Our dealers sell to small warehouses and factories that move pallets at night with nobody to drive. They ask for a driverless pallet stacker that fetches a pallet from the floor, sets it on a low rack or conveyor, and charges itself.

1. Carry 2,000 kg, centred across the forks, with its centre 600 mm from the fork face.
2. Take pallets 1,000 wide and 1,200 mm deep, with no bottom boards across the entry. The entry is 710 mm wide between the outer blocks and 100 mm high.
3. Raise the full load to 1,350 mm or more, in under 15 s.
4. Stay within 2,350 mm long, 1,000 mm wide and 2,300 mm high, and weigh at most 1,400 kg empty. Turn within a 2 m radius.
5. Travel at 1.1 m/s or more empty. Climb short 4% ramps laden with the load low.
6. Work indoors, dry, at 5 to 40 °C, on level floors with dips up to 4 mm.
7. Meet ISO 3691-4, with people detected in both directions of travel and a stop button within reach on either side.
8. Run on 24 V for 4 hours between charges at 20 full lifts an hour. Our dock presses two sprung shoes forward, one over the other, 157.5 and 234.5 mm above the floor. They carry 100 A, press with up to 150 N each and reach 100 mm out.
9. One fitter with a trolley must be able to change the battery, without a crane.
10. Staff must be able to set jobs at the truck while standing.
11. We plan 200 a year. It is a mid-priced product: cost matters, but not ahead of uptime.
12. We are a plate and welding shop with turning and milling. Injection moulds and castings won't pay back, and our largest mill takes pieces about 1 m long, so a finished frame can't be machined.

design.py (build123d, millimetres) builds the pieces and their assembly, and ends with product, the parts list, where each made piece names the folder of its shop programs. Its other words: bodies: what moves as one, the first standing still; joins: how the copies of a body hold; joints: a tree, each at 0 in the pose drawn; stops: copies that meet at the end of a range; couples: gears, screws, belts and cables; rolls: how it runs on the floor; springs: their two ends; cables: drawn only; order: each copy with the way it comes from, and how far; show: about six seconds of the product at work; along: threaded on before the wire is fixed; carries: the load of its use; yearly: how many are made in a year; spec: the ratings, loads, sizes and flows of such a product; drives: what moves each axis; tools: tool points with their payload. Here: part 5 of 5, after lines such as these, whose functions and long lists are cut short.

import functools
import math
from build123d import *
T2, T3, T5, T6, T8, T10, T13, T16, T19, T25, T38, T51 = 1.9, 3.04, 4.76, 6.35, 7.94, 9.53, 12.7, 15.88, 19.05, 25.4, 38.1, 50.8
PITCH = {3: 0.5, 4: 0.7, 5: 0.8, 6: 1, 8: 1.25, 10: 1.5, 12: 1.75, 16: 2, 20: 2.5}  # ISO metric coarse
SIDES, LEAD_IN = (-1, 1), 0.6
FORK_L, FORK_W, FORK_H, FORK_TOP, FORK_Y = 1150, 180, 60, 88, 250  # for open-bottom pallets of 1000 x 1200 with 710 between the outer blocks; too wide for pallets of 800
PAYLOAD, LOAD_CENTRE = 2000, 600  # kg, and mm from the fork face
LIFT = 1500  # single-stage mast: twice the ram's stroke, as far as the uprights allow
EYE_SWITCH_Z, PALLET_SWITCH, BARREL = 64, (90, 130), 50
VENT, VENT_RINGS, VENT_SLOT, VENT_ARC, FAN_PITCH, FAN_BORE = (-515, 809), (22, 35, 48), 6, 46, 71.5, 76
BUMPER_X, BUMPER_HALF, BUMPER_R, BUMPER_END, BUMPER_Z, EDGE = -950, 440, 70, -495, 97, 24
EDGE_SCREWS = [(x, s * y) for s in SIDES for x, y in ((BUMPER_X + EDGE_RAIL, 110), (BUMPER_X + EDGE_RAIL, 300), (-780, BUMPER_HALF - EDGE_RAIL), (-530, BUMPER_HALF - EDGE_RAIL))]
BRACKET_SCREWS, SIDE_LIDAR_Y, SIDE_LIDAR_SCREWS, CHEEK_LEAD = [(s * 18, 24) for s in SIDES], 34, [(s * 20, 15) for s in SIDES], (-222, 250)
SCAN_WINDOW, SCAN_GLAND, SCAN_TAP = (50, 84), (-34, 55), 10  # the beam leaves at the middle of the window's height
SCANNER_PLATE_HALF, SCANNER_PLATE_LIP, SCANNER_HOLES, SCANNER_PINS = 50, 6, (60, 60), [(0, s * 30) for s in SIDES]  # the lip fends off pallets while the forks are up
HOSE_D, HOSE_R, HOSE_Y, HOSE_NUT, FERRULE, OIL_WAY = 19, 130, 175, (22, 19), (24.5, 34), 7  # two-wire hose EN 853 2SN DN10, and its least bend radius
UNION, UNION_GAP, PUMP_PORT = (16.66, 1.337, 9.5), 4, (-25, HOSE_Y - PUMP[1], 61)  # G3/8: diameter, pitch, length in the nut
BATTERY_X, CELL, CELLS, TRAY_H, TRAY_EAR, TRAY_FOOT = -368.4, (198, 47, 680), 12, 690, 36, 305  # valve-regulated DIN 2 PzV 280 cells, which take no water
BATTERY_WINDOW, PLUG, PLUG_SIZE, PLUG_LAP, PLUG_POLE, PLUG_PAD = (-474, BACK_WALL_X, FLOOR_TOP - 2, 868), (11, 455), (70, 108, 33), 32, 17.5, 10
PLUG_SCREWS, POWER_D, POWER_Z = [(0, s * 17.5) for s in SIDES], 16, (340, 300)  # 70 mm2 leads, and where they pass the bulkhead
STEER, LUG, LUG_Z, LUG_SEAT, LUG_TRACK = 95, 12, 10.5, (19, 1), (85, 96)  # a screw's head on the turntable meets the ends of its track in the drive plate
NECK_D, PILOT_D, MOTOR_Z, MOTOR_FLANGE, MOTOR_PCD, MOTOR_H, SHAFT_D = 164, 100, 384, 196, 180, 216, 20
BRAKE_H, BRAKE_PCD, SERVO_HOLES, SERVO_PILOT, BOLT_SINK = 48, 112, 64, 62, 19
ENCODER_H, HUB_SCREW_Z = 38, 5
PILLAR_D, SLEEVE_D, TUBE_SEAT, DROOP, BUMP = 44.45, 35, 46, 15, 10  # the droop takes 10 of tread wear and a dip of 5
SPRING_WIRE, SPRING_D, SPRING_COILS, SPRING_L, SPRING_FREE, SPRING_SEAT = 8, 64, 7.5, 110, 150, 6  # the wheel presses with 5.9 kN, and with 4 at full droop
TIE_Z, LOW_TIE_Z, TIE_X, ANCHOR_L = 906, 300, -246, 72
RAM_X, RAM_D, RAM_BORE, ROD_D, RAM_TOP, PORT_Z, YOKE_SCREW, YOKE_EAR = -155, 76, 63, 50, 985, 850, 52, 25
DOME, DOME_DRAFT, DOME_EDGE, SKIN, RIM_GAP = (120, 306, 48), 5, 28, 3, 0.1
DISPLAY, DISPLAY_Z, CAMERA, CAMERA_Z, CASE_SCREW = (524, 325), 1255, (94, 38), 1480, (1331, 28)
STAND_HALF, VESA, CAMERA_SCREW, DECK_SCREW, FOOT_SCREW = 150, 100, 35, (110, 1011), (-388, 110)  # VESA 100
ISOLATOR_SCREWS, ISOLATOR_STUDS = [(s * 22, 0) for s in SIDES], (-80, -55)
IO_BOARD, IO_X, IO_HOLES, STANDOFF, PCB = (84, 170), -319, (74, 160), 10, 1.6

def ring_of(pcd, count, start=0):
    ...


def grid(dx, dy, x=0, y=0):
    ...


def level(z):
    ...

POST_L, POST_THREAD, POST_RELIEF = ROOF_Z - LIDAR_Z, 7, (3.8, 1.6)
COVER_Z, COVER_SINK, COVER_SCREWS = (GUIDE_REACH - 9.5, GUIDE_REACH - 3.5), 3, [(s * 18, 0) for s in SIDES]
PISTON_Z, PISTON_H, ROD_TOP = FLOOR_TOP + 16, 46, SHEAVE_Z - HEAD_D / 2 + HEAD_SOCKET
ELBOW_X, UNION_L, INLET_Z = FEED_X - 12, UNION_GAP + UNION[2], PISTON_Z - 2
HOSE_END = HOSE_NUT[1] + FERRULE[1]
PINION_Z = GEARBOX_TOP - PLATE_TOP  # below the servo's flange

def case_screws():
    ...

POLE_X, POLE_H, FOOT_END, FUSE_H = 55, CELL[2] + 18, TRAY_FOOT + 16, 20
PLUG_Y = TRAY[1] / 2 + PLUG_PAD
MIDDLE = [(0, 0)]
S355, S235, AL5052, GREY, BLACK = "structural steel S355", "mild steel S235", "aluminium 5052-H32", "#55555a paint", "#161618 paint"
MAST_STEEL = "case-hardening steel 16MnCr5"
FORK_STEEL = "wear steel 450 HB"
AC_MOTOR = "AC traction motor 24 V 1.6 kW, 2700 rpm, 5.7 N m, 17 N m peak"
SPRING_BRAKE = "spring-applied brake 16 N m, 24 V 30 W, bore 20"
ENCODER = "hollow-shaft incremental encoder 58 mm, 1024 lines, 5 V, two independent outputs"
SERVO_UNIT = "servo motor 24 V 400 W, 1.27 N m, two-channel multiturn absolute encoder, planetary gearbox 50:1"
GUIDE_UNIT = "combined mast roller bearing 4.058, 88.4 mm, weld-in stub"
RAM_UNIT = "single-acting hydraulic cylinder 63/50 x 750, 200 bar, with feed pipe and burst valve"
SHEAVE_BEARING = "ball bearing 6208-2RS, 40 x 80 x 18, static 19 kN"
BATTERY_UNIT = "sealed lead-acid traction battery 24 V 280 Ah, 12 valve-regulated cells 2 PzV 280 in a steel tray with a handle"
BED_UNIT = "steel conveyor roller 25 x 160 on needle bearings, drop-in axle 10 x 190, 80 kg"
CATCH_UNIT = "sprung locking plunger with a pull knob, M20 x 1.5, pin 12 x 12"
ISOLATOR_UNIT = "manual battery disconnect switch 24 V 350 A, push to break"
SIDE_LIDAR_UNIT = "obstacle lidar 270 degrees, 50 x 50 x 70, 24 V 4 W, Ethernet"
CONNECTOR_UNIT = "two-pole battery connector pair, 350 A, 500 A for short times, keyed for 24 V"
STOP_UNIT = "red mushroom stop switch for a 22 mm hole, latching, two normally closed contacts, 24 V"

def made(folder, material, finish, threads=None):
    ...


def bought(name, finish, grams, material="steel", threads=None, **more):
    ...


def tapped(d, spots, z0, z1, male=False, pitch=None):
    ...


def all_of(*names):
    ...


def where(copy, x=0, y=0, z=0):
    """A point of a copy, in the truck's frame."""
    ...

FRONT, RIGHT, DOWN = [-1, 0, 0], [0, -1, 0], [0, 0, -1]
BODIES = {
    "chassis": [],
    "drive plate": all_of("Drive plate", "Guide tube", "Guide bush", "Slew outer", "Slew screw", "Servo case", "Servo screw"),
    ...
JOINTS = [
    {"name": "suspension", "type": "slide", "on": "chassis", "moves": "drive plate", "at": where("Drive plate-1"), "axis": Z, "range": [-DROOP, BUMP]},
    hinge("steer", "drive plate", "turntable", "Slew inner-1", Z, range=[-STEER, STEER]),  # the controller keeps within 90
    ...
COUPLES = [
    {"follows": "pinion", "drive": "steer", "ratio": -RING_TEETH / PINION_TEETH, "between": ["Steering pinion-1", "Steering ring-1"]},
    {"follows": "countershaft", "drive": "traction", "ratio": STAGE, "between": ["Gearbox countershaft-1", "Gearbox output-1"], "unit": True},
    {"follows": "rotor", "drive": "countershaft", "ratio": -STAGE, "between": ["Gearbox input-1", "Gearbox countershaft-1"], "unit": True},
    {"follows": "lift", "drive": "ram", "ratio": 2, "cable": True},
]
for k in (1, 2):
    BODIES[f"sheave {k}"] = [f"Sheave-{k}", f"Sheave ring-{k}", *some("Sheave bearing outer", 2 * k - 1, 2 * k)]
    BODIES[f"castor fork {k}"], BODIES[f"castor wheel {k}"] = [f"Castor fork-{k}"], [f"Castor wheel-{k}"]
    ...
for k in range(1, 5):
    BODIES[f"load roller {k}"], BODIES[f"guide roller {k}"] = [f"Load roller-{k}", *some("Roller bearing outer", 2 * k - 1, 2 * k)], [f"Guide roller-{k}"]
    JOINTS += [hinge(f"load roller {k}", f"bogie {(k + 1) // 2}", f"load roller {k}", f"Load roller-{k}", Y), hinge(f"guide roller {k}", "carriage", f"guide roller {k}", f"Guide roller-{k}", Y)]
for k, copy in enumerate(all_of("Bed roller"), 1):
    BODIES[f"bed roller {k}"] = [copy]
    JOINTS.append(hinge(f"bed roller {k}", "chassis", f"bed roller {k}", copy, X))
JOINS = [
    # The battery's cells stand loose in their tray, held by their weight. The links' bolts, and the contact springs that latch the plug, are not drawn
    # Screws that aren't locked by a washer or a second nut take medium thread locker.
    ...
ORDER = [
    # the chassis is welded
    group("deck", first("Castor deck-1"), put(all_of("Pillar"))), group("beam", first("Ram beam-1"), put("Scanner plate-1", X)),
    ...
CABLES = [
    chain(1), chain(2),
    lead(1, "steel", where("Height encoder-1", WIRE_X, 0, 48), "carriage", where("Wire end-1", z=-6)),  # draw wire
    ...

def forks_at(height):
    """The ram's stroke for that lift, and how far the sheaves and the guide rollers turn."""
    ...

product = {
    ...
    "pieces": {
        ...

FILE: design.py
        "Guide tube": made("guide_tube", "steel C45", "blackened steel"),
        "Guide bush": bought("wrapped bush 35 x 39 x 20, PTFE-lined", "bronze", 35),
        "Guide sleeve": made("guide_sleeve", "steel C45", "steel"),
        "Drive spring": made("drive_spring", "spring steel", "blackened steel"),
        "Spring cap": made("spring_cap", S355, "zinc steel"),
        "Guide screw": {"bought": "ISO4762 M16x180"},
        "Motor adapter": made("motor_adapter", "aluminium 6061-T6", "aluminium"),
        "Steering lug": {"bought": "ISO4762 M12x16"},
        "Turntable screw": {"bought": "ISO4762 M8x90"},
        "Motor stator": bought(AC_MOTOR, "aluminium", 13500, "aluminium", tapped(6, ring_of(BRAKE_PCD, 3, 60), MOTOR_H, MOTOR_H - 16)),
        "Motor rotor": bought(AC_MOTOR, "steel", 6500),
        "Motor screw": {"bought": "ISO4762 M8x25"},
        "Brake body": bought(SPRING_BRAKE, "zinc steel", 3300, "steel", tapped(3, ring_of(68, 2, 90), BRAKE_H, BRAKE_H - 8)),
        "Brake disc": bought(SPRING_BRAKE, "blackened steel", 255),
        "Brake screw": {"bought": "ISO4762 M6x60"},
        "Encoder body": bought(ENCODER, "black plastic", 150, "aluminium"),
        "Encoder hub": bought(ENCODER, "steel", 55, "steel", [{"male": False, "d": 4, "pitch": PITCH[4], "from": [11, 0, HUB_SCREW_Z], "to": [6, 0, HUB_SCREW_Z]}]),
        "Hub screw": {"bought": "ISO4026 M4x5"},
        "Encoder screw": {"bought": "ISO4762 M3x8"},
        "Servo case": bought(SERVO_UNIT, "black paint", 4300, "aluminium"),
        "Servo output": bought(SERVO_UNIT, "steel", 600, "steel", tapped(6, MIDDLE, PINION_Z + 0.5, PINION_Z + 18)),
        "Servo screw": {"bought": "ISO4762 M6x25"},
        "Steering pinion": made("steering_pinion", "alloy steel 42CrMo4", "blackened steel"),
        "Pinion washer": bought("large washer 6.4 x 25 x 2", "zinc steel", 7),
        "Pinion screw": {"bought": "ISO7380 M6x16"},
        "Left upright": made("left_upright", MAST_STEEL, GREY),
        "Right upright": made("right_upright", MAST_STEEL, GREY),
        "Mast tie": made("mast_tie", S355, GREY),
        "Low tie": made("low_tie", S355, GREY),
        "Bridge plate": made("bridge_plate", S355, GREY),
        "Bridge cheek": made("bridge_cheek", S355, GREY),
        "Beacon plate": made("beacon_plate", S355, GREY),
        "Lidar plate": made("lidar_plate", S355, GREY),
        "Mast pad": made("mast_pad", S355, GREY),
        "Mast shim": bought("slotted shim 75 x 75 x 1.5, slot 21", "steel", 54, "stainless steel 304"),
        "Mast washer": {"bought": "ISO7089 M20", "finish": GREY, "material": "steel"},
        "Mast screw": {"bought": "ISO4762 M20x40", "finish": GREY, "material": "steel"},
        "Mast cap": made("mast_cap", S355, GREY),
        "Cap screw": {"bought": "ISO7380 M8x25", "finish": "blackened steel"},
        "Carriage back": made("carriage_back", S355, GREY),
        "Heel block": made("heel_block", S355, GREY),
        "Roller plate": made("roller_plate", S355, GREY),
        "Anchor bar": made("anchor_bar", S355, GREY),
        "Top bar": made("top_bar", S355, GREY),
        "Fork blade": made("fork_blade", S355, GREY),
        "Fork web": made("fork_web", FORK_STEEL, GREY),
        "Right inner web": made("right_inner_web", FORK_STEEL, GREY),
        "Left inner web": made("left_inner_web", FORK_STEEL, GREY),
        "Fork nose": made("fork_nose", S235, GREY),
        "Stub shim": bought("shim ring DIN 988 45 x 55 x 1", "steel", 6),
        "Guide stub": bought(GUIDE_UNIT, "steel", 700, "steel", tapped(5, COVER_SCREWS, COVER_Z[0], COVER_Z[0] - 10)),
        "Guide roller": bought(GUIDE_UNIT, "ground steel", 850, "bearing steel"),
        "Guide cover": bought(GUIDE_UNIT, "steel", 180),
        "Guide cover screw": {"bought": "ISO7380 M5x12"},
        "Ram barrel": bought(RAM_UNIT, "black paint", 13200, "steel", [{"male": True, "d": UNION[0], "pitch": UNION[1], "from": [ELBOW_X, HOSE_Y, PORT_Z], "to": [ELBOW_X - UNION_L, HOSE_Y, PORT_Z]}]),
        "Ram rod": bought(RAM_UNIT, "chrome", 14900, "steel", tapped(10, MIDDLE, ROD_TOP, ROD_TOP - 22)),
        "Ram yoke": made("ram_yoke", S355, GREY),
        "Yoke screw": {"bought": "ISO4762 M8x40"},
        "Crosshead": made("crosshead", "alloy steel 42CrMo4", "blackened steel"),
        "Crosshead screw": {"bought": "ISO4762 M10x60"},
        "Keeper post": bought("round spacer 8.4 x 16 x 40", "blackened steel", 46),
        "Chain keeper": made("chain_keeper", S355, BLACK),
        "Keeper screw": {"bought": "ISO4762 M8x60", "finish": "blackened steel"},
        "Sheave": made("sheave", "steel C45", "blackened steel"),
        "Sheave bearing inner": bought(SHEAVE_BEARING, "steel", 115, "bearing steel"),
        "Sheave bearing outer": bought(SHEAVE_BEARING, "blackened steel", 255, "bearing steel"),
        "Sheave ring": bought("bore circlip DIN 472 80 x 2.5, groove 83.5 x 2.65", "blackened steel", 22, "spring steel", flexible=True),
        "Sheave clip": bought("shaft circlip DIN 471 40 x 1.75, groove 37.5 x 1.85", "blackened steel", 6, "spring steel", flexible=True),
        "Chain anchor": bought("chain anchor bolt M16 with pin and end link, for leaf chain BL 544", "blackened steel", 260, "steel", tapped(16, MIDDLE, 20, -ANCHOR_L, male=True)),
        "Upper anchor nut": {"bought": "ISO4032 M16"},
        "Lower anchor nut": {"bought": "ISO4032 M16"},
        "Anchor lock nut": {"bought": "ISO4035 M16"},
        "Power unit": bought("hydraulic power unit 24 V 3 kW, 11 l/min, 4 l tank, with check valve, relief valve set to 160 bar, proportional lowering valve and pressure sensor", "black paint", 24000, "steel", tapped(UNION[0], [PUMP_PORT[:2]], PUMP_PORT[2], PUMP_PORT[2] + UNION_L, True, UNION[1])),
        "Pump screw": {"bought": "ISO4762 M8x20"},
        "Hose end": bought("crimped hose fitting DN10 with G3/8 swivel nut, 330 bar", "zinc steel", 113, "steel", tapped(UNION[0], MIDDLE, 0, UNION[2], pitch=UNION[1])),
        "Bed axle": bought(BED_UNIT, "steel", 117),
        "Bed roller": bought(BED_UNIT, "zinc steel", 330),
        "Battery tray": bought(BATTERY_UNIT, "black paint", 29000, "steel", [{"male": False, "d": 6, "pitch": PITCH[6], "from": [PLUG[0], -PLUG_Y, PLUG[1] + v], "to": [PLUG[0], PLUG_PAD - PLUG_Y, PLUG[1] + v]} for _, v in PLUG_SCREWS]),
        "Battery cell": bought(BATTERY_UNIT, "#77736e plastic", 17500, "PP", tapped(10, [(s * POLE_X, 0) for s in SIDES], POLE_H, CELL[2])),
        "Battery link": bought(BATTERY_UNIT, "black plastic", 90, "copper"),
        "Battery spacer": bought("round spacer 10.5 x 22 x 7", "zinc steel", 16),
        "Battery screw": {"bought": "ISO4762 M10x30"},
        "Catch body": bought(CATCH_UNIT, "zinc steel", 61, "steel", tapped(20, MIDDLE, 0, 33, True, 1.5)),
        "Catch pin": bought(CATCH_UNIT, "blackened steel", 70),
        "Catch nut": {"bought": "ISO4035 M20x1.5"},
        "Battery socket": bought(CONNECTOR_UNIT, "red plastic", 290, "PC"),
        "Battery plug": bought(CONNECTOR_UNIT, "red plastic", 290, "PC"),
        "Socket screw": {"bought": "ISO4762 M6x40"},
        "Power panel": made("power_panel", AL5052, "aluminium"),
        "Panel screw": {"bought": "ISO4762 M6x14"},
        "Traction inverter": bought("AC traction inverter 24 V 250 A, CAN, safe torque off, brake output", "black plastic", 1900, "aluminium"),
        "Steering drive": bought("servo drive 24 V 25 A, 60 A peak, CAN", "black plastic", 500, "aluminium"),
        "Contactor": bought("sealed DC contactor 350 A, 600 A for a minute, with mirror contact, coil 24 V 0.5 A", "black plastic", 450, "PA6"),
        "Main fuse": bought("battery pole fuse 300 A in its insulated holder", "red plastic", 150, "copper"),
        "Pole screw": {"bought": "ISO4762 M10x20"},
        "Branch fuse": bought("bolt-on fuse 200 A in its holder", "grey plastic", 110, "PA6"),
        "Minus busbar": bought("six-stud busbar 400 A on an insulating base", "black plastic", 450, "PA6"),
        "Fuse block": bought("two-way fuse block, 40 A and 15 A", "grey plastic", 110, "PA6"),
        "Converter": bought("isolated DC converter 24 V to 24 V, 240 W, fused", "aluminium", 400, "aluminium"),
        "Power unit screw": {"bought": "ISO4762 M5x10"},
        "Shelf": made("shelf", S235, "zinc steel"),
        "Shelf screw": {"bought": "ISO4762 M6x14"},
        "Shelf post screw": {"bought": "ISO4762 M4x12"},
        "Computer": bought("fanless navigation computer 24 V 45 W with Wi-Fi, CAN and Ethernet", "aluminium", 1600, "aluminium"),
        "Safety controller": bought("two-channel safety controller 24 V 8 W with speed monitor, contactor feedback and Ethernet", "#e6c220 plastic", 500, "PC"),
        "Control unit screw": {"bought": "ISO4762 M5x10"},
        "Standoff": bought("hexagon standoff M3 x 10, male and female", "brass", 2, "brass", tapped(3, MIDDLE, 0, -6, male=True) + tapped(3, MIDDLE, STANDOFF, 3)),
        "IO board": made("io_board", "FR4", "green"),
        "IO board screw": {"bought": "ISO4762 M3x6"},
        "Fan": bought("axial fan 80 x 80 x 25 with M4 inserts, 24 V 2 W", "black plastic", 85, "PBT-GF30", tapped(4, grid(FAN_PITCH, FAN_PITCH), 0, 6)),
        "Horn": bought("voice alarm loudspeaker 80 x 80, 24 V 5 W", "black plastic", 180, "ABS", tapped(4, grid(FAN_PITCH, FAN_PITCH), 0, 6)),
        "Vent screw": {"bought": "ISO7380 M4x12"},
        "Photocell": bought("diffuse photocell M12 x 1, 24 V 0.5 W", "nickel", 25, "brass", tapped(12, MIDDLE, 0, -BARREL, male=True, pitch=1)),
        "Photocell nut": {"bought": "ISO4035 M12x1"},
        "Height encoder": bought("two-channel draw-wire encoder 2 m, 24 V 1 W, CAN", "aluminium", 400, "aluminium"),
        "Wire end": bought("swivel end fitting M4 for a draw wire", "nickel", 3, "brass", tapped(4, MIDDLE, 0, 6, male=True)),
        "Reel screw": {"bought": "ISO4762 M5x14"},
        "Carrier end": bought("end bracket with strain relief, for an energy chain 12.5 x 23, R38", "black plastic", 8, "PA6"),
        "Carrier screw": {"bought": "ISO4762 M4x12"},
        "Cable bush": bought("push-in cable grommet for a 16 mm hole", "black rubber", 1.5, "rubber EPDM"),
        "Hose grommet": bought("slit grommet for a 34 mm hole, bore 19", "black rubber", 9, "rubber NBR"),
        "Ferrule grommet": bought("slit grommet for a 34 mm hole, bore 23.5", "black rubber", 7, "rubber NBR"),
        "Power grommet": bought("grommet for a 25 mm hole, bore 16", "black rubber", 5, "rubber EPDM"),
        "Cable clip": bought("P-clip 9 mm, nylon", "black plastic", 2, "PA6"),
        "Clip screw": {"bought": "ISO7380 M5x8", "finish": "blackened steel"},
        "Lidar": bought("360 degree navigation lidar 24 V 10 W, Ethernet", "#6e1418 plastic", 350, "PC"),
        "Lidar screw": {"bought": "ISO4762 M4x10"},
        "Lidar dome": made("lidar_dome", "ABS", "#5c5c61 plastic"),
        "Dome grommet": bought("push-in grommet for a 12 mm hole, bore 7.5", "#5c5c61 rubber", 0.7, "rubber EPDM"),
        "Lidar band": made("lidar_band", AL5052, "#ececec paint"),
        "Band screw": {"bought": "ISO7380 M4x8", "finish": "#ececec paint", "material": "steel"},
        "Roof post": made("roof_post", "aluminium 6061-T6", "aluminium", tapped(5, MIDDLE, -POST_RELIEF[1], -POST_THREAD, male=True)),
        "Lidar roof": made("lidar_roof", AL5052, GREY),
        "Roof screw": {"bought": "ISO7380 M4x12"},
        "Beacon": bought("LED beacon 54 mm, red, 24 V 3 W, M16 x 1.5 stud", "#b01818 plastic", 70, "PC", tapped(16, MIDDLE, 0, -20, male=True, pitch=1.5)),
        "Beacon nut": {"bought": "ISO4035 M16x1.5"},
        "Lidar bracket": made("lidar_bracket", S235, GREY),
        "Bracket screw": {"bought": "ISO7380 M5x12"},
        "Side lidar base": bought(SIDE_LIDAR_UNIT, "#6a6a6f paint", 100, "aluminium", tapped(3, SIDE_LIDAR_SCREWS, 0, 7)),
        "Side lidar head": bought(SIDE_LIDAR_UNIT, "#a8503c plastic", 30, "PC"),
        "Side lidar screw": {"bought": "ISO4762 M3x8"},
        "Screen stand": made("screen_stand", S355, GREY),
        "Stand screw": {"bought": "ISO4762 M6x12"},
        "Display": bought("24 inch open-frame touch monitor 24 V 25 W, VESA 100", "#101826 plastic", 5200, "glass", tapped(4, grid(VESA, VESA, 0, DISPLAY_Z), 0, 8) + [{"male": False, "d": 6, "pitch": 1, "from": list((p * level(-SKIN)).position), "to": list((p * level(-SKIN - 12)).position)} for p in case_screws()]),
        "Camera": bought("depth camera, USB, 5 V 3 W", "black plastic", 200, "aluminium", tapped(4, [(s * CAMERA_SCREW, 0) for s in SIDES], 0, 8)),
        "Display screw": {"bought": "ISO7380 M4x10", "finish": "blackened steel"},
        "Screen case": made("screen_case", "ABS", "#5c5c61 plastic"),
        "Screen lip": made("screen_lip", "ABS", "#5c5c61 plastic"),
        "Case screw": {"bought": "ISO7380 M6x12", "finish": "blackened steel"},
        "Top deck": made("top_deck", S235, GREY),
        "Deck screw": {"bought": "ISO7380 M6x12", "finish": "blackened steel"},
        "Deck stand screw": {"bought": "ISO7380 M4x10"},
        "Stop body": bought(STOP_UNIT, "#e6c220 plastic", 42, "PA6", tapped(22, MIDDLE, 0, -13, male=True, pitch=1.5)),
        "Stop head": bought(STOP_UNIT, "red plastic", 14, "PA6"),
        "Key switch": bought("key switch for a 22 mm hole, off and on, 24 V 16 A", "chrome", 45, "PA6", tapped(22, MIDDLE, 0, -13, male=True, pitch=1.5)),
        "Reset button": bought("flush push button for a 22 mm hole, momentary, one normally open contact, 24 V", "#20409a plastic", 35, "PA6", tapped(22, MIDDLE, 0, -13, male=True, pitch=1.5)),
        "Switch nut": bought("panel nut M22 x 1.5", "grey plastic", 4, "PA6", tapped(22, MIDDLE, 0, 6, pitch=1.5)),
        "Isolator body": bought(ISOLATOR_UNIT, "black plastic", 520, "PA6", tapped(5, ISOLATOR_SCREWS, 0, -10)),
        "Isolator knob": bought(ISOLATOR_UNIT, "red plastic", 35, "PA6"),
        "Isolator screw": {"bought": "ISO7380 M5x12", "finish": "blackened steel"},
        "Toe guard": made("toe_guard", S235, BLACK),
        "Bumper plate": made("bumper_plate", S235, BLACK),
        "Guard screw": {"bought": "ISO7380 M8x16", "finish": "blackened steel"},
        "Sill": made("sill", S235, BLACK),
        "Sill screw": {"bought": "ISO7380 M6x12", "finish": "blackened steel"},
        "Switch edge": bought("foam safety bumper 56 x 24 on an aluminium rail, shaped to order, 24 V", "#2a2a2c rubber", 1600, "aluminium", tapped(5, EDGE_SCREWS, 0, -12)),
        "Edge screw": {"bought": "ISO7380 M5x16", "finish": "blackened steel"},
        "Scanner pod": made("scanner_pod", S235, BLACK),
        "Safety scanner": bought("safety laser scanner 270 degrees, type 3, PL d, 80 x 80 x 95, switched fields to 5 m, 60 ms, two stop outputs, 24 V 6 W", "#e6c220 paint", 800, "aluminium", tapped(5, grid(*SCANNER_HOLES), 0, SCAN_TAP)),
        "Scanner screw": {"bought": "ISO7380 M5x16", "finish": "blackened steel"},
        "Pod screw": {"bought": "ISO7380 M5x16", "finish": "blackened steel"},
        "Contact block": made("contact_block", "acetal (POM)", "#4c4c50 plastic"),
        "Contact bar": made("contact_bar", "brass C360", "brass"),
        "Bar sleeve": bought("round spacer 8.4 x 15 x 15", "brass", 15, "brass"),
        "Bar washer": bought("large washer 8.4 x 24 x 2", "zinc steel", 6),
        "Bar screw": {"bought": "ISO4762 M8x25"},
        "Bar end screw": {"bought": "ISO4762 M5x25", "finish": "brass"},
        "Block sleeve": bought("flanged compression limiter M6, 9 x 22", "zinc steel", 6),
        "Block screw": {"bought": "ISO4762 M6x30"},
        "Hood": made("hood", "ABS", "#ececec plastic"),
        "Face shield": made("face_shield", "PC", "#1c1c1e plastic"),
        "Light strip": bought("flexible LED light strip 24 x 6, green, 24 V 9 W", "#6fd45a plastic", 190, "PVC"),
        "Eye lens": made("eye_lens", "acrylic", "#ffffff plastic"),
        "Eye frame": made("eye_frame", "ABS", "black plastic"),
        "Eye board": made("eye_board", "FR4", "white"),
        "Eye screw": {"bought": "ISO4762 M3x8"},
        "Quarter panel": made("quarter_panel", "ABS", "#ececec plastic"),
        "Skirt": made("skirt", "steel DC01", GREY),
        "Cover screw": {"bought": "ISO7380 M6x12", "finish": GREY, "material": "steel"},
        "Scanner plate": made("scanner_plate", S355, GREY),
        "Locating pin": bought("slotted spring pin ISO 8752 4 x 16, heavy duty, 11.24 kN", "oiled spring steel", 0.933, "spring steel"),

        "Rear scanner screw": {"bought": "ISO7380 M5x16", "finish": "blackened steel"},
    },
    "bodies": BODIES,
    "joins": JOINS,
    "joints": JOINTS,
    "couples": COUPLES,
    "stops": [
        {"joint": "suspension", "at": -DROOP, "between": ["Guide tube-1", "Pillar-1"]}, {"joint": "suspension", "at": BUMP, "between": ["Guide tube-1", "Spring cap-1"]},
        *({"joint": "steer", "at": s * STEER, "between": ["Steering lug-1", "Drive plate-1"]} for s in SIDES),
        {"joint": "ram", "at": 0, "between": ["Ram rod-1", "Ram barrel-1"]}, {"joint": "ram", "at": LIFT / 2, "between": ["Ram rod-1", "Ram barrel-1"]},
    ],
    "springs": [{"copy": copy, "from": ["drive plate", where(copy)], "to": ["chassis", where(copy, z=SPRING_L)]} for copy in all_of("Drive spring")],
    "rolls": {"along": FRONT, "wheels": [["traction", "Drive wheel-1"], *([f"castor wheel {k}", f"Castor wheel-{k}"] for k in (1, 2)), *([f"load roller {k}", f"Load roller-{k}"] for k in range(1, 5))], "driven_by": "traction"},
    "drives": [
        {"joint": "traction", "by": ["Motor stator-1", "Motor rotor-1"], "rated": 135, "peak": 400, "speed": 648, "brake": True},  # 1.3 m/s
        {"joint": "steer", "by": ["Servo case-1", "Servo output-1"], "rated": 240, "peak": 500, "speed": 60},  # 1.27 N m through the unit's 50:1 and the gears' 84:18 is 296 before losses, at 2330 rpm
        {"joint": "ram", "by": ["Ram barrel-1", "Ram rod-1"], "rated": 49000, "peak": 49800, "speed": 55, "brake": True},  # the rated load takes 136 bar, and the relief opens at 160; the brake is the power unit's check valve
    ],
    # It stands on 17 degrees with its load at travel height, but on only 8 degrees sideways with it at full height: it stacks on level floors.
    "tools": [{"on": "Fork blade-1", "at": [LOAD_CENTRE, 0, FORK_TOP], "payload_kg": PAYLOAD}],
    "carries": [{"on": all_of("Fork blade"), "newtons": PAYLOAD * 9.81}],
    "cables": CABLES,
    "order": ORDER,
    "show": [
        {"light": True, "seconds": 0.3}, {"move": {"traction": 300}, "seconds": 1.1}, {"move": forks_at(1400), "seconds": 1.8}, {"move": forks_at(200), "seconds": 1.3},
        {"move": {"traction": 0}, "seconds": 1.1}, {"move": {"steer": 85, **forks_at(0)}, "seconds": 0.7}, {"move": {"steer": 0}, "seconds": 0.5},
    ],
    "spec": {"grams": 1250000, "size": [FORK_L - BUMPER_X, 2 * BUMPER_HALF, 2055], "volts": 24,
             "flows": [{"of": "oil", "bar": 160, "in": where("Power unit-1", PUMP_PORT[0], 0, 5), "out": where("Hose end-1", z=HOSE_END - 3), "bore": OIL_WAY - 1},
                       {"of": "oil", "bar": 160, "in": where("Hose end-2", z=HOSE_END - 3), "out": where("Ram barrel-1", -RAM_D / 2, 0, INLET_Z), "open": {"ram": 50}, "bore": OIL_WAY - 1}],
             "loads": [{"on": f"Fork blade-{k}", "newtons": PAYLOAD * 9.81 / 2, "way": DOWN, "at": where(f"Fork blade-{k}", LOAD_CENTRE, 0, T8)} for k in (1, 2)]},
}
